We fly mapping and search surveys from farm fields and forest tracks, with our own crews and our own repair workshop. We need an electric fixed-wing drone that takes off and lands vertically.

1. 120 aircraft a year, at a build cost under 9,000 dollars each, without camera and batteries.
2. Span 2.5 m.
3. For transport it comes apart without tools, and no piece is longer than 1.6 m.
4. It carries our mapping camera, looking straight down: 0.6 kg, body 100 x 70 x 44 mm, lens 56 mm across and reaching 84 mm below the mounting face, four M3 holes at 60 x 40 mm. On short flights the same place takes up to 3 kg; lighter batteries are then acceptable.
5. It runs at 45.6 V from two of the packs that we already own: 22.8 V, 25 Ah, 190 x 70 x 84 mm, 2.6 kg each.
6. With the camera it surveys for 90 minutes at 20 m/s, besides a vertical take-off and landing.
7. Ready to fly with camera and packs it weighs 12.1 kg at most.
8. Vertical thrust is at least 1.4 times the weight with the heaviest payload.
9. It lands on mown grass with up to 0.6 m/s of sideways drift.
10. It works from -10 to 35 C, and may stand in full sun.
11. A person beside it can stop all motors with one action, whatever the flight computer does.
12. Our workshop can change any motor, motor controller or control servo without cutting glued structure.
13. The maker is a small plastics and model-aircraft shop. It can't laminate composites, and there is no money for injection moulds.

# The design

**Ninety minutes from 1.14 kWh**

Two packs in series hold 45.6 V x 25 Ah = 1,140 Wh. A plain multicopter of this weight draws about 55 A, or 2.5 kW, and is empty after 27 minutes. So a wing must carry the aircraft nearly all the time. Tilting the motors would save some of them, but adds pivots, locks and flexing power leads for the operator to repair. I take four fixed lift rotors and a separate pusher; the rotors stop in cruise.

With a lift-to-drag ratio of 10, 13.5 kg has 13 N of drag. At 20 m/s that is 265 W, or about 480 W from the packs at 55% efficiency. Ninety minutes take 720 Wh, and three minutes of hover at 60 A another 137 Wh. About a quarter remains, less the electronics' share.

The wing tapers from 271 to 187 mm of chord and has about 0.56 m2, counted through the body. At a maximum lift coefficient of 1.3 it stalls near 17 m/s with the camera and near 19 m/s with 3 kg. The heavy payload therefore needs a faster cruise.

The pusher sits at the tail, so pitot and camera see clean air. A V-tail needs two panels and two servos where a fin and tailplane need three panels. Its panels rise clear of the ground; the propeller clears it by 228 - 190.5 = 37.5 mm.

**Lift rotors and their booms**

The rotors stand 784 mm apart across and 786 mm apart lengthwise, with their middle 462 mm behind the nose. Packs ahead of the wing and the motor at the tail bring the balance there. The packs' front stop slides 30 mm, so lighter packs can move forward.

Each rotor gives 60 N at 1.4 N m. At 13.5 kg it lifts 33 N and asks 0.77 N m, just inside the motor's lasting 0.8 N m. As the worst case I take 3 kg on top of full packs, 15.9 kg, though in service 3 kg goes with lighter ones. That asks 0.91 N m, 14% too much to last. A bench run at 35 C must show how long the motor bears it, and that 0.77 N m really lasts. The rotors lean 3 degrees outward, which helps their torque in yaw.

A boom hangs under each wing. The front rotor acts 369 mm ahead of the front fixing, and the two fixings are 134 mm apart, so the rear one is pulled with 60 x 369 / 134 = 165 N. A knurled M5 screw turned by fingers to 0.15 N m preloads only about 0.15 / (0.3 x 0.005) = 100 N, and the joint would open. I give the screw a 4 mm hexagon socket, 2 N m and a nylon locking patch. That costs me tool-free booms.

Inside the plastic boom two carbon strips, 15 x 1.5 mm, carry the bending; four 3 mm rods join them 178 mm from each rotor. Where the rods begin, the strips alone see 60 x 178 / 112.5 = 95 MPa. The milled aluminium motor plates are screwed to the strips and nothing is bonded to them, so they can grow as they warm.

**A wing that slides off**

A carbon tube, 20 x 17 mm, passes through the fuselage into both wings. At 3 g and 15.9 kg about 210 N of lift per wing acts 0.52 m outside the root joint, where the tube is alone: 109 N m, or 291 MPa on a section modulus of 375 mm3, less some relief from the weight of wing and boom. The same tube in aluminium 6061-T6, which yields near 275 MPa, would have little margin, if any, and weigh 180 g against 103 g. An 8 mm pin sets the incidence of 2 degrees. Its hole in the printed fairing is 1 mm oblong along the chord, because plastic and plywood grow differently. A sprung bolt locks each wing, and the electrical plug mates in the same move. Tail panels slide on a carbon spar and an aluminium pin, and take one thumb screw each.

Thin digital servos of 0.6 N m at stall, 0.3 N m lasting, drive the four surfaces. An aileron at 30 m/s with a hinge coefficient of 0.4 needs 551 Pa x 0.528 x 0.04 x 0.04 x 0.4 = 0.19 N m; a ruddervator is smaller.

**Skins without laminating**

Bought-in carbon laminate would be lighter, but seventeen laminated skins an aircraft don't suit the cost aim. I form them in ABS over moulds: 1.3 mm on the fuselage, 1.0 mm on wings, tail and booms, with 1.2 mm at the wing's nose. Every skin must leave its mould, so fuselage, wings, tail panels and booms are split into halves; lap strips line up the seams of fuselage and booms.

ABS is soft and grows in the sun, so the stiffness comes from elsewhere: carbon caps on a plywood spar web, plywood ribs, and nine foam stringers in each wing that tie both skins together. No flat wing panel is wider than 48 mm. I expect them to stay smooth to about 30 K over the gluing temperature.

At 120 a year the sculpted fittings are printed: ASA for most, resin for the tail saddle, latch housings and tail covers. Frames, decks and ribs are cut from plywood; most are tabbed or slotted into each other, so they locate themselves. The ailerons are constant hollow ABS sections. Metal is used where load is concentrated, as in screws, tail pins, posts, hardpoints, motor mounts and the tail skid.

**Standing and landing**

The aircraft stands on two boom legs and a skid under the ventral fin. I estimate 90 N if the skid catches at 0.75 m/s. The 10 mm square carbon tube in the fin then sees 90 x 195 / 98 = 179 MPa where it enters the belly. Two plywood frames pass this load into the tail cone.

**Power, wiring and access**

Motors, controllers, servos, packs, autopilot and carbon sections are bought. Each boom's two motors can take 40 A each, which matches the 80 A contacts in its plugs. A 175 A fuse protects the main board; the regulator has its own fuse, so the controls outlive the main one. Plus and minus run side by side, and leads cross the payload bay above its deck. A latching button on top of each wing tip cuts the 5 V supply of all five controllers' inputs; the two are in series, so either will do. On the nose the hand would be only about 180 mm from the disc of the right front rotor. At the tip it is 829 mm from the nearest rotor's axis, so 829 - 203 = 626 mm from the disc.

The camera hangs on four silicone mounts of 5.5 N/mm. With 0.66 kg on 22 N/mm it swings at 29 Hz, well below the rotors' 100 Hz or so in hover.

Wings, tail panels and booms are built aside. Frames, decks and rims go into one fuselage half, and the other closes it. Electronics enter through the hatches. Lift motors are unscrewed through the pod's vent, controllers come out downward, and servos leave through taped covers. The pusher comes off with its mount after four radial screws.

**Check**

- Volume: forming, printing and cutting suit 120 a year. Cost: not costed; formed skins, printed fittings and bought carbon sections serve it.
- Span: met, 2,500 mm.
- Transport: length met; the fuselage is longest at 1,434 mm with pitot and motor shaft. Tool-free: met only with the booms left on the wings. Wings and tail come off by hand, the booms need a hex key. So the booms must stay on the wings for transport; such a piece is 1,250 - 105 + 22 = 1,167 mm long with its pin and 878 mm wide with the propellers turned along the wing, and comes off without a tool.
- Camera and packs: met for fit, with a 64 mm hole for the 56 mm lens and 191 mm between the stops for the 190 mm packs. 3 kg payload: lifted by calculation, but only with lighter packs; with the full ones I allow 2 kg. Above about 1.1 kg of payload, hover exceeds the motors' lasting torque, so it must be short; if the bench run allows too little, the motors must grow.
- Ninety minutes at 20 m/s: to be tested, as is the stall margin; if that proves thin, the wing needs more area. Packs at -10 C give less than their 25 Ah, so the test must include them.
- Mass: missed. I estimate 13.5 kg with camera and cables against 12.1 kg; that is mostly the price of ABS. Its 1.7 m2 of skin, 1.1 mm thick on average, weighs 2.0 kg; bought-in sandwich laminate of about 0.5 kg/m2 would weigh 0.9 kg and win back 1.1 kg. Such skins must be weighed and priced, and the last 0.3 kg taken out of ribs and printed fittings; if that can't be done under 9,000 dollars, I ask the buyer which limit may move.
- Thrust: 240 N / 156 N = 1.54 by calculation, but not yet shown: that is less than a tenth above 1.4, and both the 60 N a rotor and the mass are estimates. It must be measured, with part-empty packs too.
- Sideways landing on grass: to be tested, with the pusher's propeller only 37.5 mm above the ground; if grass catches it, legs and skid must be longer. The side load on the legs and boom fixings is still to be worked out.
- Heat and cold: to be tested; smooth skins in full sun are the doubt. Glued at 20 C, they stay smooth to about 50 C, only 15 K above the hottest air, and the sun can add more. So the stringers must stand closer, or the skins be glued warmer.
- Motor stop: wired, with a button at either wing tip, but open until the controllers are seen to stop their motors when their inputs go dead. The weak spot is the loop through both root plugs, which must hold when shaken: to be tested.
- Repair: met for all five motors, five controllers and four servos.
- Maker's limits: met; no laminating and no injection moulds.

**Next**

The model that follows still has the ABS skins. The first two, and every sum and test left open above, hold up its release.

1. Prove with propellers off that either tip button stops all five motors, and that shaking the wings stops none: the loop runs through both root plugs, and one loose contact would stop them all in the air.
2. Get weights and prices for the skins, cost the whole aircraft with them, then settle the mass.
3. Try packing a wing with its boom on.

design.py (build123d, millimetres) builds the pieces and their assembly, and ends with product, the parts list, where each made piece names the folder of its shop programs. Its other words: bodies: what moves as one, the first standing still; joins: how the copies of a body hold; joints: a tree, each at 0 in the pose drawn; stops: copies that meet at the end of a range; loops: pins that close a linkage; springs: their two ends; cables: drawn only; order: each copy with the way it comes from, and how far; show: about six seconds of the product at work; yearly: how many are made in a year; spec: the ratings, loads, sizes and flows of such a product; drives: what moves each axis; tools: tool points with their payload; balances: it walks, flies, swims or balances. Part 1 of 4:

FILE: design.py
"""VTOL fixed-wing survey drone of 2.5 m span: four lift rotors on two booms, a tail pusher, a V-tail.

x runs along the left wing, y aft from the tip of the nose, z up from the floor.
Of two copies the first is the left one; of four rotors: front left, front right, rear left, rear right.
"""

import math
from functools import cache

from build123d import *


# ---------------------------------------------------------------- sizes

BOND = 0.15  # glue line
FILL = 0.5  # thickened glue against the rough inside of a skin
LAP = 0.18  # glue between a lap or a deck and the skin
SEAM = 0.09  # from a formed half's rim to its parting plane
GAP = 0.5  # round a hatch
PLY = 3  # frames, decks, ribs and webs
DRILL_POINT = math.tan(math.radians(31))  # height over radius
LEAN = 0.03  # draft of a formed half, as a share of its width

# Fuselage: y, half width, bottom, top, fullness of the section
HULL = [(0, 0, 158, 158, 2.0), (10, 24, 134, 182, 2.0), (30, 43, 122, 200, 2.2), (60, 60, 112, 218, 2.4), (100, 74, 104, 236, 2.5),
        (160, 85, 97, 253, 2.6), (240, 89, 92, 268, 2.6), (340, 90, 90, 275, 2.5), (460, 88, 91, 275, 2.4), (600, 80, 100, 272, 2.4),
        (750, 67, 117, 266, 2.4), (900, 53, 144, 259, 2.4), (1050, 40, 174, 253, 2.3), (1170, 29, 195, 252, 2.1),
        (1240, 24, 204, 252, 2.0), (1300, 23, 205, 251, 2.0)]
HULL_WALL = 1.3
NOSE_Y, TAIL_Y = 3, 1282
NOSE_Z, THRUST_Z = HULL[0][2], 228
# Openings seen from the side: corners (y, z), and the radius of the two inner ones
FRONT_HATCH = ([(57, 290), (67, 195), (320, 227), (330, 290)], 12)
REAR_HATCH = ([(652, 290), (658, 228), (890, 228), (890, 290)], 12)
BELLY_COVER = ([(380, 70), (380, 169), (582, 169), (582, 70)], 12)
SADDLE_SEAT = ([(1034, 290), (1034, 213), (1256, 228), (1256, 290)], 8)
# A notch in the belly puts the fins of the pusher's controller in the air stream: middle, length, depth, and the height of its well
WELL_Y, WELL_LONG, WELL_DEEP, WELL_HIGH, BELLY_SLOPE = 963, 102, 7, 13, 11.4
# Rims round the openings: lap under the skin, ledge under the cover, depth below the outside, the foam seal as squeezed and free
RIM_LAP, LEDGE, RIM_DEPTH, SEAL = 7, 5, 3.6, (1.1, 1.5)
SEAM_STRIP, SADDLE_LAP, SADDLE_WEB = (16, 1), 5, 2  # laps inside the seams
SADDLE_WALL, SADDLE_LAP_DEPTH = 1.8, 3.1

# Wing, in its own frame: y = 0 at the trailing edge, z = 0 in the chord plane
HALF_SPAN, INCIDENCE = 1250, 2
TRAILING_Y, TRAILING_Z = 629, 220
ROOT_X, TIP_X = 105, 1125
ROOT_CHORD, TIP_CHORD = 271, 187
SKIN, SKIN_NOSE = 1.0, 1.2
# A surface: three heights as shares of the chord, then the length and the slope of its flat aft part
UPPER = (0.045, 0.112, 0.100, 56, 0.18)
LOWER = (0.028, 0.042, 0.036, 135, 0.03)
# Tip: x, chord, rise
WING_TIP = [(TIP_X, TIP_CHORD, 0), (1150, 181, 0.5), (1175, 169, 4), (1195, 154, 9), (1212, 133, 16), (1226, 106, 25), (1237, 74, 33),
            (1245, 40, 40), (HALF_SPAN, 8, 45)]
FILLET = [(0.0, 0), (0.35, 0.4), (0.62, 2), (0.82, 5), (0.97, 9)]  # root fairing: share of the way to the fuselage, growth

# Booms, in their own frame: x = z = 0 on the axis. Rows: y, half width, depth below, height above
BOOM_X, BOOM_Z, BOOM_ROLL = 392, 197, 3
ROTOR_Y = (69, 855)
POD = [(0, 0, 0, 0), (4, 14, 7, 6), (14, 25, 11, 10), (30, 33, 13, 13), (48, 36, 14, 14), (70, 32, 15, 15), (95, 21, 16, 16), (125, 15, 16, 16)]
POD_NOSE = 46  # ahead of the rotor's axis
PYLON = [(322, 15, 16, 16), (345, 15, 16, 19), (368, 15, 16, 28), (392, 15, 16, 35), (480, 15, 16, 35), (560, 15, 16, 35), (600, 15, 16, 28),
         (625, 15, 16, 19), (650, 15, 16, 16)]
BOOM_WALL, BOOM_FULL, BOOM_LEAN = 1.0, 2.5, 0.1
# Fins: z, leading edge, trailing edge, thickness
LEG = [(-7, 331, 421, 15), (-192, 384, 428, 7)]
VENTRAL_FIN = [(215, 1036, 1260, 24), (32, 1202, 1282, 9)]
# The ventral fin is the third leg. A square carbon tube stands in its socket, passes the belly and is bonded between two frames of the tail cone
FIN_SPAR, FIN_SPAR_Y, FIN_SPAR_Z, FIN_WALL, FIN_HOLE = (10, 8), 1168, (106, 246), 1.4, 15
FIN_FRAME_Y = (FIN_SPAR_Y - FIN_SPAR[0] / 2 - BOND - PLY, FIN_SPAR_Y + FIN_SPAR[0] / 2 + BOND)
FIN_WINDOW, FIN_WINDOW_AT = 12, (13.5, 214)  # in these frames, for the pusher's leads

# Tail panel, in its own frame: x from the root along the span, z = 0 in the chord plane. Rows: x, leading edge, trailing edge
TAIL_DIHEDRAL, TAIL_ROOT = 30, 37
TAIL = [(0, 1048, 1251), (277, 1156, 1282), (296, 1168, 1284), (312, 1189, 1286), (322, 1215, 1287), (328, 1246, 1288)]
TAIL_FOIL = (0.024, 0.052, 0.050, 46, 0.085)

# Control surfaces: chord, the lip that carries the hinge strip, the gaps at the hinge and at the ends
AILERON_X, AILERON_CHORD = (595, 1123), 40
RUDDER_X, RUDDER_CHORD, RUDDER_UP = (18, 274), 32, 22
AILERON, RUDDER = (UPPER, LOWER, AILERON_CHORD), (TAIL_FOIL, TAIL_FOIL, RUDDER_CHORD)
TRAVEL, LIP, HINGE_GAP, END_GAP, STRIP = 25, 7, 0.4, 1.5, 0.5
ROUTER_R = 1.6  # inside corners of routed windows
# Linkage, a parallelogram, from the hinge line: the servo's shaft, the arms, their place along the hinge
SERVO_AT, ARM, HORN_X, ARM_THICK, ROD, CLEVIS_END = (-66, -2.8), 16, 8, 2, 50, 16
# Servo, from its arm: the case, its middle, its two flat lugs (place, pitch, thickness), the back of its frame, the middle of its hatch
SERVO_BOX, SERVO_MIDDLE, SERVO_LUG, SERVO_SCREWS, LUG, SERVO_FRAME, SERVO_HATCH_X = (30, 30, 10), -8, 12, 39, 1.5, 39.2, 16
SERVO_HATCH, ARM_SLOT, FRAME_BACK = (39, 48), (22, 5), 5

# Inside the wing
JOINT_GAP, RIB_GLUE = 0.3, (LAP, 0.25)  # the ribs' glue lines: above, below
JOINER, JOINER_BORE, SLEEVE, JOINER_AT, JOINER_END = 20, 17, 22, (-185, 6.4), 383.5
PIN, PIN_AT, PIN_OUT = 8, (-76, 5.5), 22
PIN_SLOT = 1  # the pin's hole in the fairing is oblong along the chord: it sets the incidence, and lets the fairing grow and shrink
SPAR_Y, SPAR_END, CAP, CAP_GLUE = (-167, -118), 1108, (8, 2), (0.75, 0.3)
PLUG, PLUG_NOSE, ROOT_PLUG_AT, BOOM_PLUG_Y = (36, 12.7, 10), (28, 7, 6), (-128, 6.8), 509
PLUG_EAR, PLUG_SEAT, PLUG_BOSS = (45, 7, 1.5), 3.3, 9  # pitch, width and thickness of its two ears; from the mating plane to their seat; a boss under them
SOCKET_BOSS, SOCKET_BRIDGE, SOCKET_DOWEL_Z = 12.5, (7.5, 10.5), 9  # heights in the socket frame: its bosses, the bridge between them, the dowels
INSERT_PROUD = 0.15  # the boom plug's ears bear on their inserts, clear of the print's steps
HARDPOINT, HARDPOINT_HOLE, HARDPOINT_Z, HARDPOINT_HIGH = 15.875, 5.5, 221, (24, 9.5)
# Front and rear hardpoint, from the screw: front end and length, bore for the post's pilot, dowels (y, z) through the ribs
HARDPOINT_LONG, PILOT_BORE, DOWELS, DOWEL = ((-10, 41.275), (-15, 22.225)), (10.1, 10.5), (((26, 6), (26, 18)), ((-10.5, 4.5),)), (3, 22)
KNOB_Y, KNOB, KNOB_EDGE, KNOB_SHANK = (438, 572), (10, 12), 0.6, 14
KNOB_KEY, KNOB_KEY_PLAY, KNOB_TORQUE = 4, 0.05, 2  # the boom screws take a hex key ISO 2936, and are tightened to this torque in N m
KNOB_SOCKET, KNOB_DRILLED = 4, (4.2, 5.5, 5.2)  # depth of the hexagon; its hole: diameter, depth with room for the chips, countersink
KNOB_PATCH = (1.6, 6.4)  # nylon locking patch DIN 267-28 on their thread: start and end, from the tip
REAR_WEB, TIP_SPIGOT, TIP_WALL, SLEEVE_BLOCK = 1.5, 12, 1.4, (40, 14)
STRINGERS = {"inner nose": ((114, -208), (380, -200)), "inner front": ((114, -113), (380, -108)), "inner middle": ((114, -84), (380, -84)),
             "inner rear": ((114, -50), (380, -42)), "outer nose": ((404, -192), (SPAR_END, -150)), "outer front": ((612, -112), (SPAR_END, -94)),
             "outer middle": ((404, -87), (SPAR_END, -72)), "short front": ((404, -110), (560, -106)), "short rear": ((404, -50), (560, -44))}
STRINGER, STRINGER_FOOT = 3, 2.5  # thickness; the height that runs on under a rib
# Wing latch: the bolt's axis over the chord plane, the ear's place, the teardrop's rows (from the ear, half width, height)
LATCH_Z, EAR_Y, LATCH_TRAVEL, LATCH_NOSE, LATCH_FLOOR, BUSH, COLLAR = 28.2, -158, 5, 25, 4, 4, 1.5
EAR_TAB, LATCH_PEGS = (-16, 6), ((-5, -14), (-5, 8))  # the ear's tabs: middle from the bolt, height; the housing's pegs
LATCH_SPRING = {"wire": 0.5, "outer": 4.5, "active_coils": 12, "free_length": 21, "fitted_length": LATCH_NOSE - BUSH - LATCH_FLOOR - COLLAR}
LATCH_BUSH, LATCH_KNOB = (5, 2.6, BUSH, 0.3), (8, 2.6, 6, 0.8)  # outside, bore, length, chamfer
TEARDROP = [(-LATCH_NOSE, 5.5, 13.5), (-17, 7.8, 15), (-7, 8.8, 15.8), (4, 8.2, 14.8), (16, 6, 10.8), (28, 3.4, 6.4), (38, 1.5, 3.2)]

# Inside the tail panel
TAIL_ROD, TAIL_ROD_Y, TAIL_ROD_IN, TAIL_SPAR_END, TAIL_RIB_X = 6, (1118, 1184), 30, 240, 200
ROOT_BLOCK, CATCH_X, TAIL_SCREW = 20, 8, 12  # the tail screw goes right through the pin, which is tapped for it
TAIL_BUSH = (5, 3.2, 6, 0.3)  # under its head: outside, bore, length, chamfer
ROOT_POCKETS, STUB_POCKETS = ((1071, 14, 5), (1104, 14, 8), (1150, 50, 10), (1197, 14, 5)), ((1104, 14, 11), (1151, 54, 11), (1200, 20, 6))  # y, length, height
PIN_FLAT = (1, 6)  # depth and length of the flat that clocks the pin
TAIL_PLUG, TAIL_PLUG_NOSE, TAIL_PLUG_Y = (12, 5, 9), (9, 3, 5), 1088

# Motors
LIFT_MOTOR, LIFT_BOLTS, POD_HOLE, POD_VENT = (55, 33), 25, 58, 32  # diameter and height
PUSH_MOTOR, PUSH_BOLTS = (49, 60), 30  # bolt circle
BELL_CAP, BELL_SLOT = 7.5, 2.5  # height of a bell's cap; the air slots under that of a lift motor
PLATE = 1.9  # aluminium sheet
# Motor plate, from the rotor's axis and the motor's seat
PLATE_Z, MOTOR_PAD, SHAFT_HOLE = -1, (25, 4), 12  # the seat in the boom; side and thickness of the pad under it
CHEEKS, SPAR_SCREW_Y = (29, 76, 5), (38, 70)  # they lap the spars: start, end, top
PLATE_TONGUE, ESC_Y, ESC_Z = (160, 20, 4), 122, -2  # end, width, thickness; the controller's seat under it
LEAD_WAY, PLATE_WINDOWS, WINDOW_R = (34, 82, 9.8), ((44, 64, 16.4), (96, 148, 15)), 3.5  # start, end, width
POD_FORMER, POD_FORMER_Z = 1.5, -4.5
LEG_SLOT, LEG_ROD, LEG_ROD_Y, LEG_RAKE = (366, 50, 10.4), (6, 140), 358, 11  # y, length, width; the carbon rod in the leg
BOOM_SPAR, BOOM_SPAR_AT, BOOM_SPAR_END = (1.5, 15), (11.15, -0.5), 30
BOOM_ROD, BOOM_ROD_AT, BOOM_ROD_END = 3, (9.3, 8.7), 178  # z from the strips' middle
BOOM_SEAM, BOOM_SEAM_END = (1.2, 8), 85  # the lap inside the seam
CORE_WIDE, CORE_FLOOR, CORE_TOP, TOWER, PEDESTAL = 2 * (BOOM_SPAR_AT[0] - BOND) - BOOM_SPAR[0], -13, 6.6, (14, 20), (20, 58, 20.4)
POST, POST_LONG, POST_COLLAR, PILOT, POST_TAPPED, POST_DRILLED = 10, 35, (15, 3), (18, 4), 11, 15
PYLON_SEAL = 3
# Controllers: width, length, height of the case, how far it stands above its two ears, height of the fins and the radius of their crown
LIFT_ESC, PUSH_ESC, ESC_EAR, ESC_WINDOW = (20, 56, 6.5, 0, 7.5, 13), (36, 64, 16, 14, 13, 25), (7, 9, 1.5), (21.2, 88)
PUSH_SOCKETS, PUSH_SOCKET_HIGH = ((9.5, -8, 4), (-9.5, -8, 4), (0, -8, 2), (-9, 20, 3.5), (0, 20, 3.5), (9, 20, 3.5)), 4  # on its back: x, y, lead
PYLON_CUT = [(379, 50), (380.5, 26), (422, 20.2), (670, 20.2)]  # where the wing lies in the pylon
MOUNT, MOUNT_IN, MOUNT_FLANGE, MOUNT_SCREW_Y, MOUNT_ANGLES = (46, 39, 14), 14, 2, 1274, (25, 110)  # diameters: flange, spigot, bore
FIREWALL_RING, PHASE_HOLE = (43, 39.1, 20), (9, 13.5)  # outside, bore, length; the leads' hole and its radius

# Inside the fuselage
FRAME_Y = {"nose": 46, "main": 430, "wing": 590, "aft": 900, "tail": 1022}
CRADLE_Y = {"front": 185, "middle": 352, "rear": 804}
TRAY_Z, TRAY_FRONT, DECK_Z, BOX_RIB_X = 136, 70, 200, 48
PACK, PACK_Y, STRAP_Y, STRAP = (70, 190, 84), 170, (215, 305), (20, 1)
DECK_TAB, SIDE_TAB, CRADLE_TAB_X = 24, 8, {"front": 64, "middle": 64, "rear": 46}  # tabs that locate decks, frames and ribs in each other
BOX_RIB_TABS, CABLE_HOLES = (465, 560), [(-46, 622), (-46, 690), (30, 782), (0, 880)]
RISER, RISER_HOLE = (57, 381), 12  # behind the packs the long leads rise through the tray, to pass over the payload deck
DECK_WINDOWS = [(0, 692, 30), (0, 732, 30), (0, 784, 32), (44, 660, 32), (-44, 656, 28), (44, 702, 30), (43, 742, 30), (-43, 742, 30), (-37, 778, 26), (35, 842, 22), (-35, 842, 22)]
PACK_STOP, STOP_SCREW, STOP_TRAVEL = (130, 10), (56, 126), 30  # the front stop slides forward, to balance lighter packs
FUSE, FUSE_LID, FUSE_Y = (34, 54, 20), (28, 44, 2.5), 260
PACK_PLUG, PACK_PLUG_NOSE, PACK_PLUG_AT, PACK_POLES = (38, 17, 22), (34, 13, 12), (26, 112), 18  # QS10
PACK_EAR = (27, 7, 2)
BOARD, BOARD_Z, BOARD_HOLES, STANDOFF, TERMINAL = (80, 72, 2), 180, (71, 63), 8, 6
# Terminals of the power board, from its middle: plus and minus of the battery, of the left wing, of the pusher; the sense plug
BATTERY_PADS, WING_PADS, PUSHER_PADS, SENSE_PLUG = ((-11, -27.5), (11, -27.5)), ((32.5, 2), (32.5, 16)), ((7, 28), (-7, 28)), (-21, 29)
PAYLOAD_Y, DAMPERS, CAMERA_SCREWS = 497, (120, 84), (60, 40)
DAMPER, DAMPER_END, DAMPER_WAIST = 15, 12, 7  # 5.5 N/mm each: the camera swings at 29 Hz, and feels a twelfth of the rotors' 105 Hz
LENS, LENS_HOLE = 56, 64
AIRSPEED_Y, REGULATOR_Y, AUTOPILOT_Y, RADIO_Y = 88, 622, 712, 838

# Fittings on the skin: y, and the angle round the fuselage from its top
FRONT_CATCH, REAR_CATCH, BELLY_SCREWS = (313, 29), (876, 22), ((397, 104), (392, 129), (565, 104), (570, 129))
FRONT_TONGUE, REAR_TONGUE = (65, 18), (654, 18)
VENTS = [(1120 + 8 * k, 105 + k) for k in range(5)]
INLETS = [(52 + 10 * k, 165) for k in range(4)]
SWITCH, SWITCH_Y, SWITCH_PAD = 12, -110, 2  # a motor-stop button in each wing tip: its hole, its place in the wing's frame, the thickness of its flat seat
AERIAL, AERIAL_AT = (4, 14), (786, 116)
PUCK_Y, PUCK_Z, PUCK_LEAD = (579, 925), (276, 260), 8
PITOT, PITOT_TUBE, NIPPLES, NOSE_HOLE = 70, 4, 5, 21
# Nose cone, (radius, z) from the skin's rim: the cone from its tip, and the spigot from its end
NOSE_CONE, NOSE_SPIGOT, NOSE_BORE = [(3.2, 39), (5.5, 3.5), (6.5, 2.5), (13, 0.4)], [(9.8, -9), (NOSE_HOLE / 2 - BOND, -8.5), (NOSE_HOLE / 2 - BOND, 0), (13, 0)], 4.1
SKID_THICK, SKID_BAR, SKID_TENON = 3.04, 3.5, (1216, 36, 22)  # tenon: y, length, depth
FOOT_Z, FOOT = -197.2, (9, 52, 8)
SEAM_LINE, PUCK_SEAM = (0.6, 0.4), (4, 9)  # width and depth of a seam; its height on the two pucks
CATCH_HEAD = (7, 3.5)
BOSS, BOSS_TOP, TONGUE, CATCH_SHANK = (9, 16, 5.6), 1.65, (10, 20, 7), 7
TONGUE_TIP, HATCH_SWING = 2.7, 12  # how far the tip lies under the hatch; the steepest angle at which a hatch is hooked in

# Propellers: radius, chord, pitch angle, how far the chord's middle trails, as shares of the tip radius
BLADE = [(0.03, 0.075, 4, 0), (0.12, 0.085, 14, 0.005), (0.22, 0.15, 20, 0.02), (0.35, 0.185, 17, 0.025), (0.5, 0.175, 13, 0.02),
         (0.68, 0.14, 9, 0.012), (0.84, 0.105, 7, 0.008), (0.95, 0.072, 6, 0.01), (1, 0.03, 6, 0.018)]
LIFT_PROP, PUSH_PROP = 406, 381  # 16 x 5.4 and 15 x 8 inch
HUB, HUB_HIGH, PROP_SCREWS = 20, (5, 10), 12
PROP_ANGLES, PUSH_ANGLE = (5, 0, 1, -1), 31

ON, UNDER = (Align.CENTER, Align.CENTER, Align.MIN), (Align.CENTER, Align.CENTER, Align.MAX)


# ---------------------------------------------------------------- curves and lofted bodies

def row_at(rows, at, scale=lambda v: v):
    """The row at that place, on smooth curves through the rows that never overshoot them."""
    keys, key = [scale(r[0]) for r in rows], scale(at)
    k = min(max(sum(v <= key for v in keys) - 1, 0), len(rows) - 2)
    step, t, out = keys[k + 1] - keys[k], (key - keys[k]) / (keys[k + 1] - keys[k]), []
    for values in list(zip(*rows))[1:]:
        rates = [(b - a) / (v - u) for a, b, u, v in zip(values, values[1:], keys, keys[1:])]
        slopes = [rates[0], *(2 * p * q / (p + q) if p * q > 0 else 0 for p, q in zip(rates, rates[1:])), rates[-1]]
        out.append((1 + 2 * t) * (1 - t) ** 2 * values[k] + t * (1 - t) ** 2 * step * slopes[k]
                   + t * t * (3 - 2 * t) * values[k + 1] + t * t * (t - 1) * step * slopes[k + 1])
    return out


def inside(row, y, wall, signs):
    """A row's sizes, taken in by a wall that is measured square to the surface."""
    slopes = [(b - a) / 0.2 for a, b in zip(row(y - 0.1), row(y + 0.1))]
    return [v + sign * wall * math.hypot(1, slope) for v, slope, sign in zip(row(y), slopes, signs)]


def arch(centre, across, rise, full, lean):
    """Half a section: from centre + across over centre + rise to centre - across."""
    centre, across, rise, points = Vector(centre), Vector(across), Vector(rise), []
    for k in range(13):
        c, s = math.cos(k * math.pi / 12), math.sin(k * math.pi / 12)
        r = (abs(c) ** full + abs(s) ** full) ** (-1 / full)
        points.append(centre + across * (r * c * (1 - lean * r * s)) + rise * (r * s))
    ends = [(rise * way - across * lean) * (math.pi / 12) for way in (1, -1)]
    return Edge.make_spline(points, ends, parameters=list(range(13)), scale=False)


def closed(*parts):
    """A closed wire through edges and corner points, with straight lines between them."""
    ends = [(p @ 0, p @ 1) if isinstance(p, Edge) else (Vector(p), Vector(p)) for p in parts]
    edges = []
    for part, (_, end), (start, _) in zip(parts, ends, ends[1:] + ends[:1]):
        edges += [part] if isinstance(part, Edge) else []
        edges += [Edge.make_line(end, start)] if (end - start).length > 1e-5 else []
    return Wire(edges)


def skirted(edge, down):
    """An arch on a skirt that flares out by a tenth: the section of a mould."""
    a, b, down = edge @ 0, edge @ 1, Vector(down)
    flare = (a - b).normalized() * (down.length / 10)
    return closed(edge, b + down - flare, a + down + flare)


def hull_row(y, wall=0.0):
    return inside(lambda v: row_at(HULL, v, math.sqrt), y, wall, (-1, 1, -1, 0))


def hull_arch(y, wall=0.0, side=1, seam=0.0, way=1):
    """One side of the fuselage's section, from top to bottom, or the other way."""
    half, bottom, top, full = hull_row(y, wall)
    return arch((side * seam, y, (top + bottom) / 2), (0, 0, way * (top - bottom) / 2), (side * (half - seam), 0, 0), full, LEAN)


def hull_x(y, z, wall=0.0):
    """Half the fuselage's width at that place."""
    half, bottom, top, full = hull_row(y, wall)
    high, x = abs(2 * z - top - bottom) / (top - bottom), 0.5
    for _ in range(12):
        x = max(1 - (high / (1 - LEAN * x)) ** full, 0) ** (1 / full)
    return half * x


def hull_point(y, angle, wall=0.0):
    """The point of the left side that lies so many degrees round from the top."""
    return Vector(hull_arch(y, wall).geom_adaptor().Value(angle / 15))


def hull_spot(y, angle, wall=0.0, reach=(-1, 1)):
    """A place on the left side: z points out, and y lies along the skin, from y + reach[0] to y + reach[1]."""
    a, b = (hull_point(y + step, angle, wall) for step in reach)
    across = (hull_point(y, angle + 1, wall) - hull_point(y, angle - 1, wall)) * math.copysign(1, reach[1])
    out = across.cross(b - a)
    return Plane(a + (b - a) * (reach[0] / (reach[0] - reach[1])), x_dir=(b - a).cross(out), z_dir=out).location


def hull_stations(start=NOSE_Y, end=TAIL_Y):
    """Where the sections stand: closer toward the ends."""
    first, last = (math.asin(math.sqrt(y / (1.1 * TAIL_Y))) for y in (start, end))
    count = max(round((last - first) / 0.022), 16)
    return [1.1 * TAIL_Y * math.sin(first + (last - first) * k / count) ** 2 for k in range(count + 1)]


def hull_body(start, end, wall=0.0):
    """A length of the fuselage as a solid; with a wall, the room in it."""
    return Solid.make_loft([closed(hull_arch(y, wall), hull_arch(y, wall, -1, way=-1)) for y in hull_stations(start, end)])


def hull_shell(start, end, seam=0.0, outer=0.0, inner=HULL_WALL):
    """A length of the left half of the fuselage's skin, or of a layer between two depths under it."""
    return Solid.make_loft([closed(hull_arch(y, outer, seam=seam), hull_arch(y, inner, seam=seam, way=-1)) for y in hull_stations(start, end)])


def surface(foil, chord, wall=0.0, size=1.0, nose_wall=None):
    """One surface of an aerofoil as (y, height), trailing edge at y = 0: the six poles of its curve, and the end of its flat aft part."""
    nose, shoulder, crest, flat, slope = foil
    edge, front = SEAM + SKIN - wall, nose_wall or wall
    reach = flat + 0.3 * (0.75 * chord - flat)
    points = [(-chord, 0), (-0.998 * chord, nose * chord), (-0.9 * chord, shoulder * chord), (-0.5 * chord - 0.35 * flat, crest * chord),
              (-reach, slope * reach), (-flat, slope * flat), (0, 0)]
    shifts = [(front, SEAM), (front, SEAM - 1.2 * front), (0.3 * wall, -0.95 * wall), (0, -wall), (0, edge), (0, edge), (0, edge)]
    lowest = (SEAM, SEAM + 0.2, SEAM + 0.2, SEAM + 0.2, -wall, -wall, -wall)
    return [(y * size + dy, max(z * size + dz, low)) for (y, z), (dy, dz), low in zip(points, shifts, lowest)]


def foil_wire(upper, lower, short=0.0):
    """A whole aerofoil from the points of its two surfaces; it may stop short of the trailing edge."""
    nose = (upper[0] + lower[0]) / 2
    ends = [p[6] + (p[5] - p[6]) * (short / (p[6].Y - p[5].Y)) for p in (upper, lower)]
    return closed(Edge.make_bezier(nose, *upper[1:6]), *ends, Edge.make_bezier(*lower[5:0:-1], nose))


def foil_z(points, y):
    """The height of a surface at that place along the chord."""
    if y > points[5].Y:
        return points[6].Z + (points[5].Z - points[6].Z) * (points[6].Y - y) / (points[6].Y - points[5].Y)
    return Edge.make_bezier(*points[:6]).distance_to_with_closest_points(Edge.make_line((points[0].X, y, -50), (points[0].X, y, 50)))[1].Z


def skin_wire(outer, inner):
    """The section of one skin."""
    return closed(Edge.make_bezier(*outer[:6]), outer[6], inner[6], Edge.make_bezier(*inner[5::-1]))


def wing_chord(x):
    return ROOT_CHORD + (TIP_CHORD - ROOT_CHORD) * (x - ROOT_X) / (TIP_X - ROOT_X)


def wing_points(x, up, wall=0.0, nose_wall=None):
    return [Vector(x, y, up * z) for y, z in surface(UPPER if up > 0 else LOWER, wing_chord(x), wall, nose_wall=nose_wall)]


def wing_wire(x, wall=0.0, short=0.0, nose_wall=None):
    return foil_wire(wing_points(x, 1, wall, nose_wall), wing_points(x, -1, wall, nose_wall), short)


def tip_points(x, chord, rise, up, wall=0.0):
    return [Vector(x, y, rise + up * z) for y, z in surface(UPPER if up > 0 else LOWER, TIP_CHORD, wall, chord / TIP_CHORD)]


def tail_row(x):
    """Leading and trailing edge of the tail panel: straight to the second row, then round."""
    if x > TAIL[1][0]:
        return row_at(TAIL, x)
    return [a + (b - a) * x / TAIL[1][0] for a, b in zip(TAIL[0][1:], TAIL[1][1:])]


def tail_points(x, up, wall=0.0):
    lead, trail = tail_row(x)
    chord = max(trail - lead, TAIL[1][2] - TAIL[1][1])
    swept = wall * (math.hypot(1, (lead - tail_row(x - 1)[0])) - 1)  # the wall is measured square to the leading edge
    return [Vector(x, trail + y + swept * share, up * z) for (y, z), share in zip(surface(TAIL_FOIL, chord, wall, (trail - lead) / chord), (1, 1, 0.8, 0, 0, 0, 0))]


def tail_wire(x, wall=0.0, short=0.0):
    return foil_wire(tail_points(x, 1, wall), tail_points(x, -1, wall), short)


def boom_row(y, wall=0.0):
    start, end = ROTOR_Y[0] - POD_NOSE, ROTOR_Y[1] + POD_NOSE
    rows = [(start + r[0], *r[1:]) for r in POD] + PYLON + [(end - r[0], *r[1:]) for r in POD[::-1]]
    return inside(lambda v: row_at(rows, v, lambda u: math.acos(1 - 2 * (u - start) / (end - start))), y, wall, (-1, -1, -1))


def boom_arch(y, up, wall=0.0, seam=0.0):
    half, below, above = boom_row(y, wall)
    return arch((0, y, up * seam), (up * half, 0, 0), (0, 0, up * ((above if up > 0 else below) - seam)), BOOM_FULL, BOOM_LEAN)


def boom_stations(wall=0.0):
    start, end = ROTOR_Y[0] - POD_NOSE + 0.3 + wall, ROTOR_Y[1] + POD_NOSE - 0.3 - wall
    return [start + (end - start) * (1 - math.cos(k * math.pi / 64)) / 2 for k in range(65)]


def fin_wire(z, lead, trail, thick, wall=0.0):
    """The section of a leg or of the ventral fin."""
    chord, half, edge = trail - lead, thick / 2 - wall, 0.8
    lead, trail = lead + wall, trail - wall * chord / thick
    poles = [(0, lead), (0.75 * half, lead), (1.45 * half, lead + 0.25 * chord), (0.9 * half, lead + 0.6 * chord), (edge, trail)]
    return closed(Edge.make_bezier(*[(x, y, z) for x, y in poles]), Edge.make_bezier(*[(-x, y, z) for x, y in poles[::-1]]))


def blade(diameter, pitch, hand):
    """One propeller blade along x; it leads toward +y if hand is 1."""
    wires = []
    for share, chord, angle, trail in BLADE:
        r, c = share * diameter / 2, chord * diameter / 2
        thick = max(4.5 - 9 * share, 2 - share)
        top = [(0.5 * c, 0), (0.5 * c, 0.6 * thick), (0, 1.3 * thick), (-0.5 * c, 0.2)]
        under = [(-0.5 * c, -0.2), (0, -0.3 * thick), (0.5 * c, -0.5 * thick), (0.5 * c, 0)]
        turn = Pos(r, -hand * trail * diameter / 2, 0) * Rot(hand * angle * pitch, 0, 0)
        wires.append(turn * closed(*(Edge.make_bezier(*[(0, hand * y, z) for y, z in poles]) for poles in (top, under))))
    return Solid.make_loft(wires)


def pair(place, even="x"):
    """A place on the left and its mirror image, for a piece that is symmetric in its own x, y or z."""
    plane = Plane(place)
    origin, x_dir, z_dir = (Vector(-v.X, v.Y, v.Z) for v in (plane.origin, plane.x_dir, plane.z_dir))
    return [place, Plane(origin, x_dir=-x_dir if even == "x" else x_dir, z_dir=-z_dir if even == "z" else z_dir).location]


def fairing_body():
    """The left wing stub, which flares into the fuselage."""
    rows = []
    for share, growth in FILLET:
        sides = []
        for up in (1, -1):
            poles = wing_points(ROOT_X, up, -growth)
            curve = Edge.make_bezier(Vector(ROOT_X, poles[0].Y, 0), *poles[1:6])
            tail = poles[6] + Vector(0, 2.5 * growth, -up * 0.85 * growth)
            points = [curve @ ((k / 9) ** 1.7) for k in range(10)] + [(poles[5] + poles[6]) / 2, tail]
            sides.append([Vector(ROOT_X + share * (hull_x(p.Y, p.Z) - ROOT_X), p.Y, p.Z) for p in (spot(WING, p) for p in points)])
        rows.append(sides[0][:0:-1] + sides[1])
    rows.append([Vector(30, p.Y, p.Z) for p in rows[-1]])
    wires = [closed(Edge.make_spline(points, parameters=list(range(len(points))))) for points in rows]
    return Solid(Shell([Face(wires[0]), *Shell.make_loft(wires[:-1]).faces(), *Shell.make_loft(wires[-2:], True).faces(), Face(wires[-1])])).fix()


def opening(outline, gap=0.0):
    """An opening's outline in the side view, as a face in the middle plane; with a gap, the outline of its cover."""
    corners, radius = outline
    with BuildSketch(Plane.YZ) as sketch:
        Polygon(*(corners if corners[0][1] > corners[1][1] else corners[::-1]), align=None)
        fillet([v for v in sketch.vertices() if v.Y != corners[0][1]], radius)
        if gap:
            offset(amount=-gap)
    return sketch.sketch


def opening_block(outline, gap=0.0):
    return Solid.extrude(opening(outline, gap).face().translate((-100, 0, 0)), (200, 0, 0))


def spot(place, point=(0, 0, 0)):
    return (place * Pos(point)).position


def way(place, direction):
    return spot(place, direction) - place.position


# ---------------------------------------------------------------- frames of the links

WING = Pos(0, TRAILING_Y, TRAILING_Z) * Rot(-INCIDENCE, 0, 0)
BOOM = Pos(BOOM_X, 0, BOOM_Z) * Rot(0, BOOM_ROLL, 0)
PANEL = Pos(0, 0, THRUST_Z) * Rot(0, -TAIL_DIHEDRAL, 0) * Pos(TAIL_ROOT, 0, 0)
TAIL_SWEEP = math.degrees(math.atan2(TAIL[1][2] - TAIL[0][2], TAIL[1][0]))
# Hinge lines, under the upper skin at the inner end of each surface: in the wing's frame, and in the tail panel's
AILERON_HINGE = Pos(AILERON_X[0], -AILERON_CHORD, SEAM + UPPER[4] * AILERON_CHORD)
RUDDER_HINGE = Pos(0, TAIL[0][2], 0) * Rot(0, 0, TAIL_SWEEP) * Pos(RUDDER_X[0] - 3, -RUDDER_CHORD, SEAM + TAIL_FOIL[4] * RUDDER_CHORD)
AILERON_SPAN, RUDDER_SPAN = AILERON_X[1] - AILERON_X[0], RUDDER_X[1] - RUDDER_X[0]
SERVO_RIB = SERVO_FRAME + BOND + PLY / 2
SERVO_RIB_X = AILERON_X[0] + HORN_X - SERVO_RIB
BOOM_RIB = (HARDPOINT + PLY) / 2 + BOND
RIB_X = {"root": ROOT_X + JOINT_GAP + PLY / 2, "latch": 172, "inner": 240, "bay": 312, "inner boom": BOOM_X - BOOM_RIB, "outer boom": BOOM_X + BOOM_RIB,
         "lead": 480, "servo": SERVO_RIB_X, "middle": 770, "outer": 945}
SERVO_HATCH_AT = (AILERON_X[0] + HORN_X - SERVO_HATCH_X, SERVO_AT[0] + SERVO_MIDDLE - AILERON_CHORD)
RUDDER_PLAN = Pos(0, 0, -RUDDER_HINGE.position.Z) * RUDDER_HINGE  # the hinge line, brought down to the chord plane
TAIL_HATCH = RUDDER_PLAN * Pos(HORN_X + SERVO_HATCH_X, SERVO_AT[0] + SERVO_MIDDLE)
HARDPOINTS = [Pos(BOOM_X, y, HARDPOINT_Z) for y in KNOB_Y]
ROOT_PLUG_X, BOOM_PLUG_Z = ROOT_X + JOINT_GAP - PLUG_SEAT, BOOM_Z + PEDESTAL[2] + INSERT_PROUD + PLUG_SEAT  # where the plugs mate
SOCKET_FOOT = Pos(BOOM_X, BOOM_PLUG_Y, BOOM_PLUG_Z + PLUG_SEAT)
LEG_SPAR = Pos(0, LEG_ROD_Y, CORE_TOP - 1) * Rot(LEG_RAKE, 0, 0)
WELL = Pos(0, WELL_Y, hull_row(WELL_Y)[1]) * Rot(BELLY_SLOPE, 0, 0)
WELL_ENDS = [tuple(spot(WELL, (0, end * WELL_LONG / 2, WELL_DEEP)))[1:] for end in (-1, 1)]
WELL_SEAT = ([(WELL_ENDS[0][0], 130), *WELL_ENDS, (WELL_ENDS[1][0], 130)], 8.5)
FIREWALL = Pos(0, TAIL_Y + BOND, THRUST_Z) * Rot(-90, 0, 0)
# In the firewall's frame, on its axis: z points out along each of the four screws, the left ones first
RADIALS = [Pos(0, 0, MOUNT_SCREW_Y - TAIL_Y - BOND) * Rot(0, 0, side * angle) * Rot(90, 0, 0) for side in (1, -1) for angle in MOUNT_ANGLES]
MOUNT_SCREWS = [FIREWALL * place * Pos(0, 0, (hull_point(MOUNT_SCREW_Y - 3, angle) - (0, MOUNT_SCREW_Y - 3, THRUST_Z)).length + 0.03)
                for place, angle in zip(RADIALS, 2 * MOUNT_ANGLES)]
SWITCH_SEAT = Pos(WING_TIP[1][0], SWITCH_Y, foil_z(tip_points(*WING_TIP[1], 1), SWITCH_Y))  # in the wing's frame
BUTTONS, AERIAL_FOOT = pair(WING * SWITCH_SEAT), hull_spot(*AERIAL_AT)
LATCH = Pos(ROOT_X, EAR_Y, LATCH_Z)
SPAR_SWEEP = math.degrees(math.atan2(SPAR_Y[1] - SPAR_Y[0], TIP_X - ROOT_X))
SPAR_X = RIB_X["root"] + PLY / 2 + 2 * BOND
BLOCK_X = (RIB_X["root"] + PLY / 2 + BOND, RIB_X["inner boom"] - PLY / 2 - BOND - SLEEVE_BLOCK[0])
WEB_Y = -LIP - 2 - REAR_WEB  # the rear web's front face, from the hinge line


# ---------------------------------------------------------------- formed skins

def puck_holes():
    return [(hull_spot(y, PUCK_LEAD), 5) for y in PUCK_Y]


def side_holes(side):
    """Holes drilled in the left (1) or right (-1) side of the fuselage: place, diameter."""
    holes = [*((hull_spot(*at), 3.5) for at in VENTS), *((hull_spot(*at), 6) for at in INLETS), *puck_holes(), *((place, 3.4) for place in MOUNT_SCREWS[:2]), (NOSE, NOSE_HOLE),
             (Pos(0, FIN_SPAR_Y, hull_row(FIN_SPAR_Y)[1] - 0.5) * OVER, FIN_HOLE)]
    return [(pair(place)[side < 0], size) for place, size in holes] + ([(AERIAL_FOOT, AERIAL[0])] if side > 0 else [])


def side_windows():
    """Where the joiner's sleeve and the wing's leads pass the side"""
    with BuildSketch(Plane.YZ) as sketch:
        with Locations(tuple(spot(WING, (0, *JOINER_AT)))[1:]):
            Circle(SLEEVE / 2 + BOND)
        with Locations(tuple(spot(WING, (0, *ROOT_PLUG_AT)))[1:]):
            SlotOverall(PLUG[0] + 4, 16)
    return sketch.sketch


def drill(holes, depth=4):
    """Drills a thin skin of the piece that is being built, square to it."""
    for place, diameter in holes:
        add(place * Solid.make_cylinder(diameter / 2, 2 * depth, Plane.XY.offset(-depth)), mode=Mode.SUBTRACT)


@cache
def side_blank():
    with BuildPart() as part:
        add(hull_shell(NOSE_Y, TAIL_Y, SEAM))
        for outline in (FRONT_HATCH, REAR_HATCH, BELLY_COVER, SADDLE_SEAT, WELL_SEAT):
            extrude(opening(outline), 100, both=True, mode=Mode.SUBTRACT)
        extrude(side_windows(), 100, both=True, mode=Mode.SUBTRACT)
    return part.part


def make_left_side():
    blank = side_blank()
    with BuildPart() as part:
        add(blank)
        drill(side_holes(1))
    return part.part


def make_right_side():
    blank = mirror(side_blank(), Plane.YZ)
    with BuildPart() as part:
        add(blank)
        drill(side_holes(-1))
    return part.part


def cover_span(outline):
    ys = [y for y, _ in outline[0]]
    return min(ys) - 20, max(ys) + 20


def cover_holes(*spots):
    return [(place, 3.4) for at in spots for place in pair(hull_spot(*at))]


def cover(outline, holes):
    """The piece of the fuselage's skin that closes an opening."""
    with BuildPart() as part:
        add(hull_shell(*cover_span(outline)))
        extrude(opening(outline, GAP), 100, both=True, mode=Mode.INTERSECT)
        mirror(about=Plane.YZ)
        drill(holes)
    return part.part


def make_front_hatch():
    return cover(FRONT_HATCH, cover_holes(FRONT_CATCH))


def make_rear_hatch():
    return cover(REAR_HATCH, cover_holes(REAR_CATCH))


def lens_window():
    with BuildSketch() as sketch, Locations((0, PAYLOAD_Y)):
        Circle(LENS_HOLE / 2)
    return sketch.sketch


def make_belly_cover():
    blank = cover(BELLY_COVER, cover_holes(*BELLY_SCREWS))
    with BuildPart() as part:
        add(blank)
        extrude(lens_window(), TRAY_Z, mode=Mode.SUBTRACT)
    return part.part


def wing_cutouts(up):
    """What is routed out of a left wing skin, seen from above."""
    def under(y, z):
        return BOOM_X, spot(WING.inverse(), (0, y, z)).Y

    with BuildSketch() as sketch:
        with Locations((AILERON_X[0] - END_GAP, -AILERON_CHORD - HINGE_GAP)):
            RectangleRounded(AILERON_SPAN + 20, AILERON_CHORD + 15, ROUTER_R, align=Align.MIN)
        if up > 0:
            with Locations(*(under(y, HARDPOINT_Z + high) for y, high in zip(KNOB_Y, HARDPOINT_HIGH))):
                Circle(KNOB[0] / 2 + 0.4)
            with Locations((ROOT_X, EAR_Y)):
                SlotOverall(18, 3.6)
        else:
            with Locations(*(under(y, HARDPOINT_Z) for y in KNOB_Y)):
                Circle(POST_COLLAR[0] / 2 + 0.4)
            with Locations(under(BOOM_PLUG_Y, HARDPOINT_Z)):
                RectangleRounded(PLUG[1] + 2, sum(PLUG_EAR[:2]) + 1, ROUTER_R)
            with Locations(SERVO_HATCH_AT):
                RectangleRounded(*SERVO_HATCH, 4)
    return sketch.sketch


@cache
def wing_skin(up):
    with BuildPart() as part:
        add(Solid.make_loft([skin_wire(wing_points(x, up), wing_points(x, up, SKIN, SKIN_NOSE)) for x in (ROOT_X + JOINT_GAP, TIP_X)], True))
        extrude(wing_cutouts(up), 40, both=True, mode=Mode.SUBTRACT)
    return part.part


def make_left_upper_skin():
    return wing_skin(1)


def make_left_lower_skin():
    return wing_skin(-1)


def make_right_upper_skin():
    return mirror(wing_skin(1), Plane.YZ)


def make_right_lower_skin():
    return mirror(wing_skin(-1), Plane.YZ)

def tail_cutouts(up):
    """What is routed out of a left tail skin, seen from above."""
    with BuildSketch() as sketch:
        with Locations(RUDDER_PLAN * Pos(-END_GAP, -HINGE_GAP)):
            RectangleRounded(RUDDER_SPAN + 2 * END_GAP, RUDDER_CHORD + 15, ROUTER_R, align=Align.MIN)
        if up > 0:
            with Locations((CATCH_X, TAIL_ROD_Y[0])):
                Circle(TAIL_BUSH[0] / 2 + 0.3)
        else:
            with Locations(TAIL_HATCH):
                RectangleRounded(*SERVO_HATCH, 4)
    return sketch.sketch


def tail_stations():
    """The straight part of the panel, and its round tip."""
    return (JOINT_GAP, TAIL[1][0]), [row[0] for row in TAIL[1:]]


@cache
def tail_skin(up):
    straight, tip = (Solid.make_loft([skin_wire(tail_points(x, up), tail_points(x, up, SKIN)) for x in stations], len(stations) == 2) for stations in tail_stations())
    end = tail_points(TAIL[-1][0], up)
    with BuildPart() as part:
        add(tip)
        extrude(Face(closed(Edge.make_bezier(*end[:6]), end[6], (end[6].X, end[6].Y, up * SEAM))), SKIN / 2, dir=(1, 0, 0))
        add(straight)
        extrude(tail_cutouts(up), 20, both=True, mode=Mode.SUBTRACT)
    return part.part


def make_left_upper_tail_skin():
    return tail_skin(1)


def make_left_lower_tail_skin():
    return tail_skin(-1)


def make_right_upper_tail_skin():
    return mirror(tail_skin(1), Plane.YZ)


def make_right_lower_tail_skin():
    return mirror(tail_skin(-1), Plane.YZ)


def boom_room(up):
    """The room in one half of a boom, run on past the parting."""
    return Solid.make_loft([skirted(boom_arch(y, up, BOOM_WALL), (0, 0, -3 * up)) for y in boom_stations(BOOM_WALL)])


def boom_cutouts(up):
    with BuildSketch() as sketch:
        with Locations(*((0, y) for y in ROTOR_Y)):
            Circle((POD_HOLE if up > 0 else POD_VENT) / 2)
        if up < 0:
            with Locations((0, LEG_SLOT[0])):
                SlotOverall(*LEG_SLOT[1:], rotation=90)
            with Locations((0, ROTOR_Y[0] + ESC_Y), (0, ROTOR_Y[1] - ESC_Y)):
                RectangleRounded(*ESC_WINDOW, 4)
    return sketch.sketch


def pylon_cutout():
    with BuildSketch(Plane.YZ) as sketch:
        Polygon(*PYLON_CUT, (PYLON_CUT[-1][0], PYLON_CUT[0][1]), align=None)
        for corner, radius in ((PYLON_CUT[1], 7), (PYLON_CUT[2], 120)):
            fillet(sketch.vertices().sort_by_distance(corner)[0], radius)
    return sketch.sketch


def boom_shell(up):
    with BuildPart() as part:
        add(Solid.make_loft([closed(boom_arch(y, up, seam=SEAM)) for y in boom_stations()]))
        add(boom_room(up), mode=Mode.SUBTRACT)
        extrude(boom_cutouts(up), 40, both=True, mode=Mode.SUBTRACT)
        if up > 0:
            extrude(pylon_cutout(), 40, both=True, mode=Mode.SUBTRACT)
    return part.part


def make_upper_boom_shell():
    return boom_shell(1)


def make_lower_boom_shell():
    return boom_shell(-1)


# ---------------------------------------------------------------- inside the fuselage

def block(width, length, height, corner, edge=0.0):
    """A box on z = 0 with round upright corners; its top edge may be round too."""
    with BuildPart() as part:
        Box(width, length, height, align=ON)
        fillet(part.edges().filter_by(Axis.Z), corner)
        if edge:
            fillet(part.edges().group_by(Axis.Z)[-1], edge)
    return part.part


def frame_face(y, wall, fuller):
    """The fuselage's section for a frame at y; drawn a little fuller, it bears on its four shoulders."""
    rows = [hull_row(v, wall) for v in (y, y + PLY)]
    half, bottom, top, full = (pick(values) for pick, values in zip((min, max, min, min), zip(*rows)))
    if fuller:
        full += (fuller + 1.2 * abs(rows[1][0] - rows[0][0])) / half
    return Face(closed(*(arch((0, (top + bottom) / 2, 0), (0, side * (top - bottom) / 2, 0), (side * half, 0, 0), full, LEAN) for side in (1, -1))))


def strip_notch(y, up):
    """In the sketch of a frame: the way for the seam strip at the top (1) or at the bottom (-1)."""
    reach = min(up * hull_row(v, HULL_WALL + LAP + SEAM_STRIP[1])[1 + (up > 0)] for v in (y, y + PLY)) - 0.8
    return Pos(0, up * (reach + 5)) * Rectangle(SEAM_STRIP[0] + 2 * LAP, 10, mode=Mode.PRIVATE)


def tab_slots(z, *tabs):
    """In the sketch of a frame: the slots for a deck's tabs, (x, width)."""
    return [Pos(x, z + PLY / 2) * Rectangle(width + 2 * BOND, PLY + 2 * BOND, mode=Mode.PRIVATE) for x, width in tabs]


FRONT_TABS, REAR_TABS = [(0, DECK_TAB)], [(side * BOARD_HOLES[0] / 2, SIDE_TAB) for side in (1, -1)]


def frame(y, rim, bar=0, notches=(), fill=FILL, fuller=3.2):
    """A ring frame, with a bar at the height of the decks."""
    outer, window = frame_face(y, HULL_WALL + fill, fuller), frame_face(y, HULL_WALL + rim, fuller)
    with BuildPart() as part:
        with BuildSketch():
            add(window)
            if bar:
                with Locations((0, DECK_Z + PLY - bar / 2)):
                    Rectangle(200, bar, mode=Mode.SUBTRACT)
        windows = extrude(amount=PLY, mode=Mode.PRIVATE)
        extrude(outer, PLY, dir=(0, 0, 1))
        add(windows, mode=Mode.SUBTRACT)
        for notch in notches:
            extrude(notch, PLY, mode=Mode.SUBTRACT)
    return part.part


def make_nose_frame():
    return frame(FRAME_Y["nose"], 9, fill=0.08, fuller=0)


def make_main_frame():
    """Its two uprights carry the power board and the tray; below, it stands back from the rim of the belly."""
    y = FRAME_Y["main"]
    ring, inside_rim, slots = frame(y, 14, 16, [strip_notch(y, 1)]), frame_face(y, RIM_DEPTH + BOND, 0), tab_slots(DECK_Z, *FRONT_TABS) + tab_slots(TRAY_Z, *REAR_TABS)
    with BuildPart() as part:
        add(ring)
        with BuildSketch(), Locations(*((x, BOARD_Z + BOARD[1] / 2 + 1) for x, _ in REAR_TABS)):
            RectangleRounded(SIDE_TAB + 6, 125, 3, align=(Align.CENTER, Align.MAX))
        extrude(amount=PLY)
        with BuildSketch():
            with Locations((0, BELLY_COVER[0][1][1] + RIM_LAP + BOND)):
                Rectangle(200, 200, align=(Align.CENTER, Align.MAX))
            add(inside_rim, mode=Mode.SUBTRACT)
            add(slots)
            with Locations((0, BOARD_Z)), GridLocations(*BOARD_HOLES, 2, 2):
                Circle(1.7)
        extrude(amount=PLY, dir=(0, 0, 1), mode=Mode.SUBTRACT)
    return part.part


def make_wing_frame():
    return frame(FRAME_Y["wing"], 12, 12, [strip_notch(FRAME_Y["wing"], 1), *tab_slots(DECK_Z, *FRONT_TABS, *REAR_TABS)])


def make_aft_frame():
    return frame(FRAME_Y["aft"], 10, 10, [strip_notch(FRAME_Y["aft"], 1), *tab_slots(DECK_Z, *REAR_TABS)])


def make_tail_frame():
    return frame(FRAME_Y["tail"], 9, notches=[strip_notch(FRAME_Y["tail"], 1)])


def fin_frame(y):
    """Bonded to the fin's spar, to the belly and under the saddle, whose lap it passes. It takes the skid's side load into the cone as shear."""
    _, (front, low), (rear, high), _ = SADDLE_SEAT[0]
    lap = low + (high - low) * (y - front) / (rear - front) - SADDLE_LAP - FILL
    belly, crown, waist = frame_face(y, HULL_WALL + FILL, 3.2), frame_face(y, SADDLE_WALL + BOND, 0), hull_x(y + PLY, lap, SADDLE_LAP_DEPTH + BOND)
    with BuildSketch() as top:
        add(crown)
        with Locations((0, lap)):
            Rectangle(2 * waist, 100, align=(Align.CENTER, Align.MIN), mode=Mode.INTERSECT)
    with BuildPart() as part:
        with BuildSketch():
            add(belly)
            with Locations((0, lap)):
                Rectangle(100, 100, align=(Align.CENTER, Align.MIN), mode=Mode.SUBTRACT)
            add(top.sketch)
            with Locations((0, FIN_WINDOW_AT[1])), GridLocations(2 * FIN_WINDOW_AT[0], 0, 2, 1):
                Circle(FIN_WINDOW / 2, mode=Mode.SUBTRACT)
        extrude(amount=PLY, dir=(0, 0, 1))
    return part.part


def make_front_fin_frame():
    return fin_frame(FIN_FRAME_Y[0])


def make_rear_fin_frame():
    return fin_frame(FIN_FRAME_Y[1])


def cradle(name, top, notch):
    """A part frame under the tray or a deck, with two tabs into it, and notched for cables."""
    outer, keel = frame_face(CRADLE_Y[name], HULL_WALL + FILL, 3.9), strip_notch(CRADLE_Y[name], -1)
    with BuildPart() as part:
        with BuildSketch():
            add(outer)
            add(keel, mode=Mode.SUBTRACT)
            with Locations((0, top - BOND)):
                Rectangle(200, 200, align=(Align.CENTER, Align.MIN), mode=Mode.SUBTRACT)
                RectangleRounded(notch[0], 2 * notch[1], 12, mode=Mode.SUBTRACT)
        extrude(amount=PLY, dir=(0, 0, 1))
        with Locations((0, top - BOND, 0)), GridLocations(2 * CRADLE_TAB_X[name], 0, 2, 1):
            Box(SIDE_TAB, PLY, PLY, align=(Align.CENTER, Align.MIN, Align.MIN))
    return part.part


def make_front_cradle():
    return cradle("front", TRAY_Z, (76, 31))


def make_middle_cradle():
    return cradle("middle", TRAY_Z, (86, 31))


def make_rear_cradle():
    return cradle("rear", DECK_Z, (70, 56))


def deck_face(start, end, z, front_tabs=(), cradles=()):
    """A level plate that is bonded to both sides, with tabs into the frames and slots for its cradles."""
    ys = [start + BOND + (end - start - 2 * BOND) * k / 12 for k in range(13)]
    edge = [(min(hull_x(y, v, HULL_WALL + LAP) for v in (z, z + PLY)), y, 0) for y in ys]
    with BuildSketch() as sketch:
        add(Face(closed(Edge.make_spline([Vector(p) for p in edge]), Edge.make_spline([Vector(-x, y, 0) for x, y, _ in edge[::-1]]))))
        for y, tabs in ((start + 1 - PLY / 2, front_tabs), (end - 1 + PLY / 2, REAR_TABS)):
            for x, width in tabs:
                with Locations((x, y)):
                    Rectangle(width, PLY + 2)
        for name in cradles:
            with Locations((0, CRADLE_Y[name] + PLY / 2)), GridLocations(2 * CRADLE_TAB_X[name], 0, 2, 1):
                Rectangle(SIDE_TAB + 2 * BOND, PLY + 2 * BOND, mode=Mode.SUBTRACT)
    return sketch.sketch


def make_battery_tray():
    plate = deck_face(TRAY_FRONT, FRAME_Y["main"], TRAY_Z, cradles=("front", "middle"))
    with BuildPart() as part:
        with BuildSketch():
            add(plate)
            with Locations(*((side * (PACK[0] + 10), y) for side in (1, -1) for y in STRAP_Y)):
                RectangleRounded(20, STRAP[0] + 4, 1, mode=Mode.SUBTRACT)
            with Locations(*((side * (PACK[0] + 17), BELLY_COVER[0][0][0] - RIM_LAP - 1) for side in (1, -1))):  # clear of the belly's rim
                Rectangle(20, 80, align=(Align.CENTER, Align.MIN), mode=Mode.SUBTRACT)
            with Locations((0, PACK_PLUG_AT[1])), GridLocations(2 * PACK_PLUG_AT[0], 0, 2, 1):
                Rectangle(PACK_PLUG[0] + 2 * BOND, PACK_PLUG[1] + 2 * BOND, mode=Mode.SUBTRACT)
                with GridLocations(0, PACK_EAR[0], 1, 2):
                    Circle(1.7, mode=Mode.SUBTRACT)
            with Locations((0, RISER[1])), GridLocations(2 * RISER[0], 0, 2, 1):
                Circle(RISER_HOLE / 2, mode=Mode.SUBTRACT)
            with Locations((0, STOP_SCREW[1])):
                Circle(4, mode=Mode.SUBTRACT)  # for the airspeed sensor's lead
                with GridLocations(2 * STOP_SCREW[0], 0, 2, 1):
                    Circle(1.7, mode=Mode.SUBTRACT)
            with Locations((0, FUSE_Y)):
                Rectangle(FUSE_LID[0] + 2 * BOND, FUSE_LID[1] + 2 * BOND, mode=Mode.SUBTRACT)
                with GridLocations(84, 52, 2, 3):
                    RectangleRounded(34, 36, 10, mode=Mode.SUBTRACT)
            with Locations((0, FRAME_Y["main"] - 32)):
                RectangleRounded(90, 48, 10, mode=Mode.SUBTRACT)
        extrude(amount=PLY, dir=(0, 0, 1))
    return part.part


def make_battery_stop():
    with BuildPart() as part:
        with BuildSketch():
            RectangleRounded(*PACK_STOP, 2)
        extrude(amount=PLY)
    return part.part


def make_front_stop():
    """A bar on two slotted legs; y = 0 at its screws."""
    face = PACK_Y - 0.5 - STOP_SCREW[1]
    with BuildPart() as part:
        with BuildSketch():
            with Locations((0, face - PACK_STOP[1] / 2)):
                RectangleRounded(*PACK_STOP, 2)
            with Locations((0, STOP_TRAVEL / 2)), GridLocations(2 * STOP_SCREW[0], 0, 2, 1):
                SlotCenterToCenter(STOP_TRAVEL + 2, 12, rotation=90)
                SlotCenterToCenter(STOP_TRAVEL, 3.4, rotation=90, mode=Mode.SUBTRACT)
        extrude(amount=PLY)
    return part.part


def make_payload_deck():
    plate = deck_face(FRAME_Y["main"] + PLY, FRAME_Y["wing"], DECK_Z, FRONT_TABS)
    with BuildPart() as part:
        with BuildSketch():
            add(plate)
            with Locations((0, PAYLOAD_Y)), GridLocations(*DAMPERS, 2, 2):
                Circle(1.7, mode=Mode.SUBTRACT)
            for y in BOX_RIB_TABS:
                with Locations((0, y)), GridLocations(2 * BOX_RIB_X, 0, 2, 1):
                    Rectangle(PLY + 2 * BOND, SIDE_TAB + 2 * BOND, mode=Mode.SUBTRACT)
            with Locations((0, sum(BOX_RIB_TABS) / 2)), GridLocations(0, 70, 1, 2):
                Circle(25, mode=Mode.SUBTRACT)
        extrude(amount=PLY, dir=(0, 0, 1))
    return part.part


def make_avionics_deck():
    """It closes the belly to a tube under the rear hatch."""
    plate = deck_face(FRAME_Y["wing"] + PLY, FRAME_Y["aft"], DECK_Z, FRONT_TABS, ["rear"])
    with BuildPart() as part:
        with BuildSketch():
            add(plate)
            with Locations(*CABLE_HOLES):
                SlotOverall(22, 12, rotation=90, mode=Mode.SUBTRACT)
            for x, y, diameter in DECK_WINDOWS:
                with Locations((x, y)):
                    Circle(diameter / 2, mode=Mode.SUBTRACT)
        extrude(amount=PLY, dir=(0, 0, 1))
    return part.part


def make_box_rib():
    """Hangs the decks and frames on the joiner's sleeve."""
    start, end, foot = FRAME_Y["main"] + PLY + BOND, FRAME_Y["wing"] - BOND, DECK_Z + PLY + BOND
    sleeve, leads = (tuple(spot(WING, (0, *at)))[1:] for at in (JOINER_AT, ROOT_PLUG_AT))
    with BuildPart() as part:
        with BuildSketch():
            Polygon((start, foot), (end, foot), (end, foot + 30), (leads[0], foot + 48), (start, foot + 52), align=None)
            with Locations(*((y, foot) for y in BOX_RIB_TABS)):
                Rectangle(SIDE_TAB, 2 * PLY)
            with Locations(sleeve):
                Rectangle(SLEEVE, SLEEVE + 2 * BOND, align=(Align.MAX, Align.CENTER), mode=Mode.SUBTRACT)
                Circle(SLEEVE / 2 + BOND, mode=Mode.SUBTRACT)
            with Locations((leads[0] + 12, foot + 22)):
                RectangleRounded(78, 28, 10, mode=Mode.SUBTRACT)
        extrude(amount=PLY / 2, both=True)
    return part.part


def make_payload_plate():
    with BuildPart() as part:
        with BuildSketch():
            RectangleRounded(DAMPERS[0] + 14, DAMPERS[1] + 14, 7)
            for pattern in (DAMPERS, CAMERA_SCREWS):
                with GridLocations(*pattern, 2, 2):
                    Circle(1.7, mode=Mode.SUBTRACT)
            RectangleRounded(42, 70, 8, mode=Mode.SUBTRACT)
            with GridLocations(100, 0, 2, 1):
                SlotOverall(62, 18, rotation=90, mode=Mode.SUBTRACT)
        extrude(amount=PLATE)
    return part.part


def make_power_board():
    with BuildPart() as part:
        with BuildSketch():
            RectangleRounded(*BOARD[:2], 3)
            with GridLocations(*BOARD_HOLES, 2, 2):
                Circle(1.6, mode=Mode.SUBTRACT)
        extrude(amount=BOARD[2])
    return part.part


def cover_rim(outline, screws, sealed):
    """Bonded under the edge of an opening, which it stiffens. The cover lies on its ledge, or on a seal in its rebate, and is screwed to its bosses."""
    start, end = cover_span(outline)
    rebate = [hull_shell(start - 2, end + 2, inner=HULL_WALL + SEAL[0]) & opening_block(outline)] if sealed else []
    with BuildPart() as part:
        add(hull_shell(start, end, outer=HULL_WALL + LAP, inner=RIM_DEPTH))
        add(opening_block(outline, -RIM_LAP), mode=Mode.INTERSECT)
        for room in (opening_block(outline, LEDGE), *rebate):
            add(room, mode=Mode.SUBTRACT)
        for y, angle in screws:
            with Locations(hull_spot(y, angle) * Pos(0, 0, -BOSS_TOP) * Rot(0, 0, 0 if y > (start + end) / 2 else 180)):
                Cylinder(BOSS[0] / 2, BOSS[2], align=UNDER)
                with Locations((0, 0, -BOSS[2])):
                    Box(BOSS[0] - 1, BOSS[1], BOSS[2] - 1.3, align=(Align.CENTER, Align.MIN, Align.MIN))
                Cylinder(2, 3 * BOSS[2], mode=Mode.SUBTRACT)  # for a heat-set insert M3
        mirror(about=Plane.YZ)
    return part.part


def make_front_rim():
    return cover_rim(FRONT_HATCH, [FRONT_CATCH], True)


def make_rear_rim():
    return cover_rim(REAR_HATCH, [REAR_CATCH], True)


def make_belly_rim():
    return cover_rim(BELLY_COVER, BELLY_SCREWS, False)
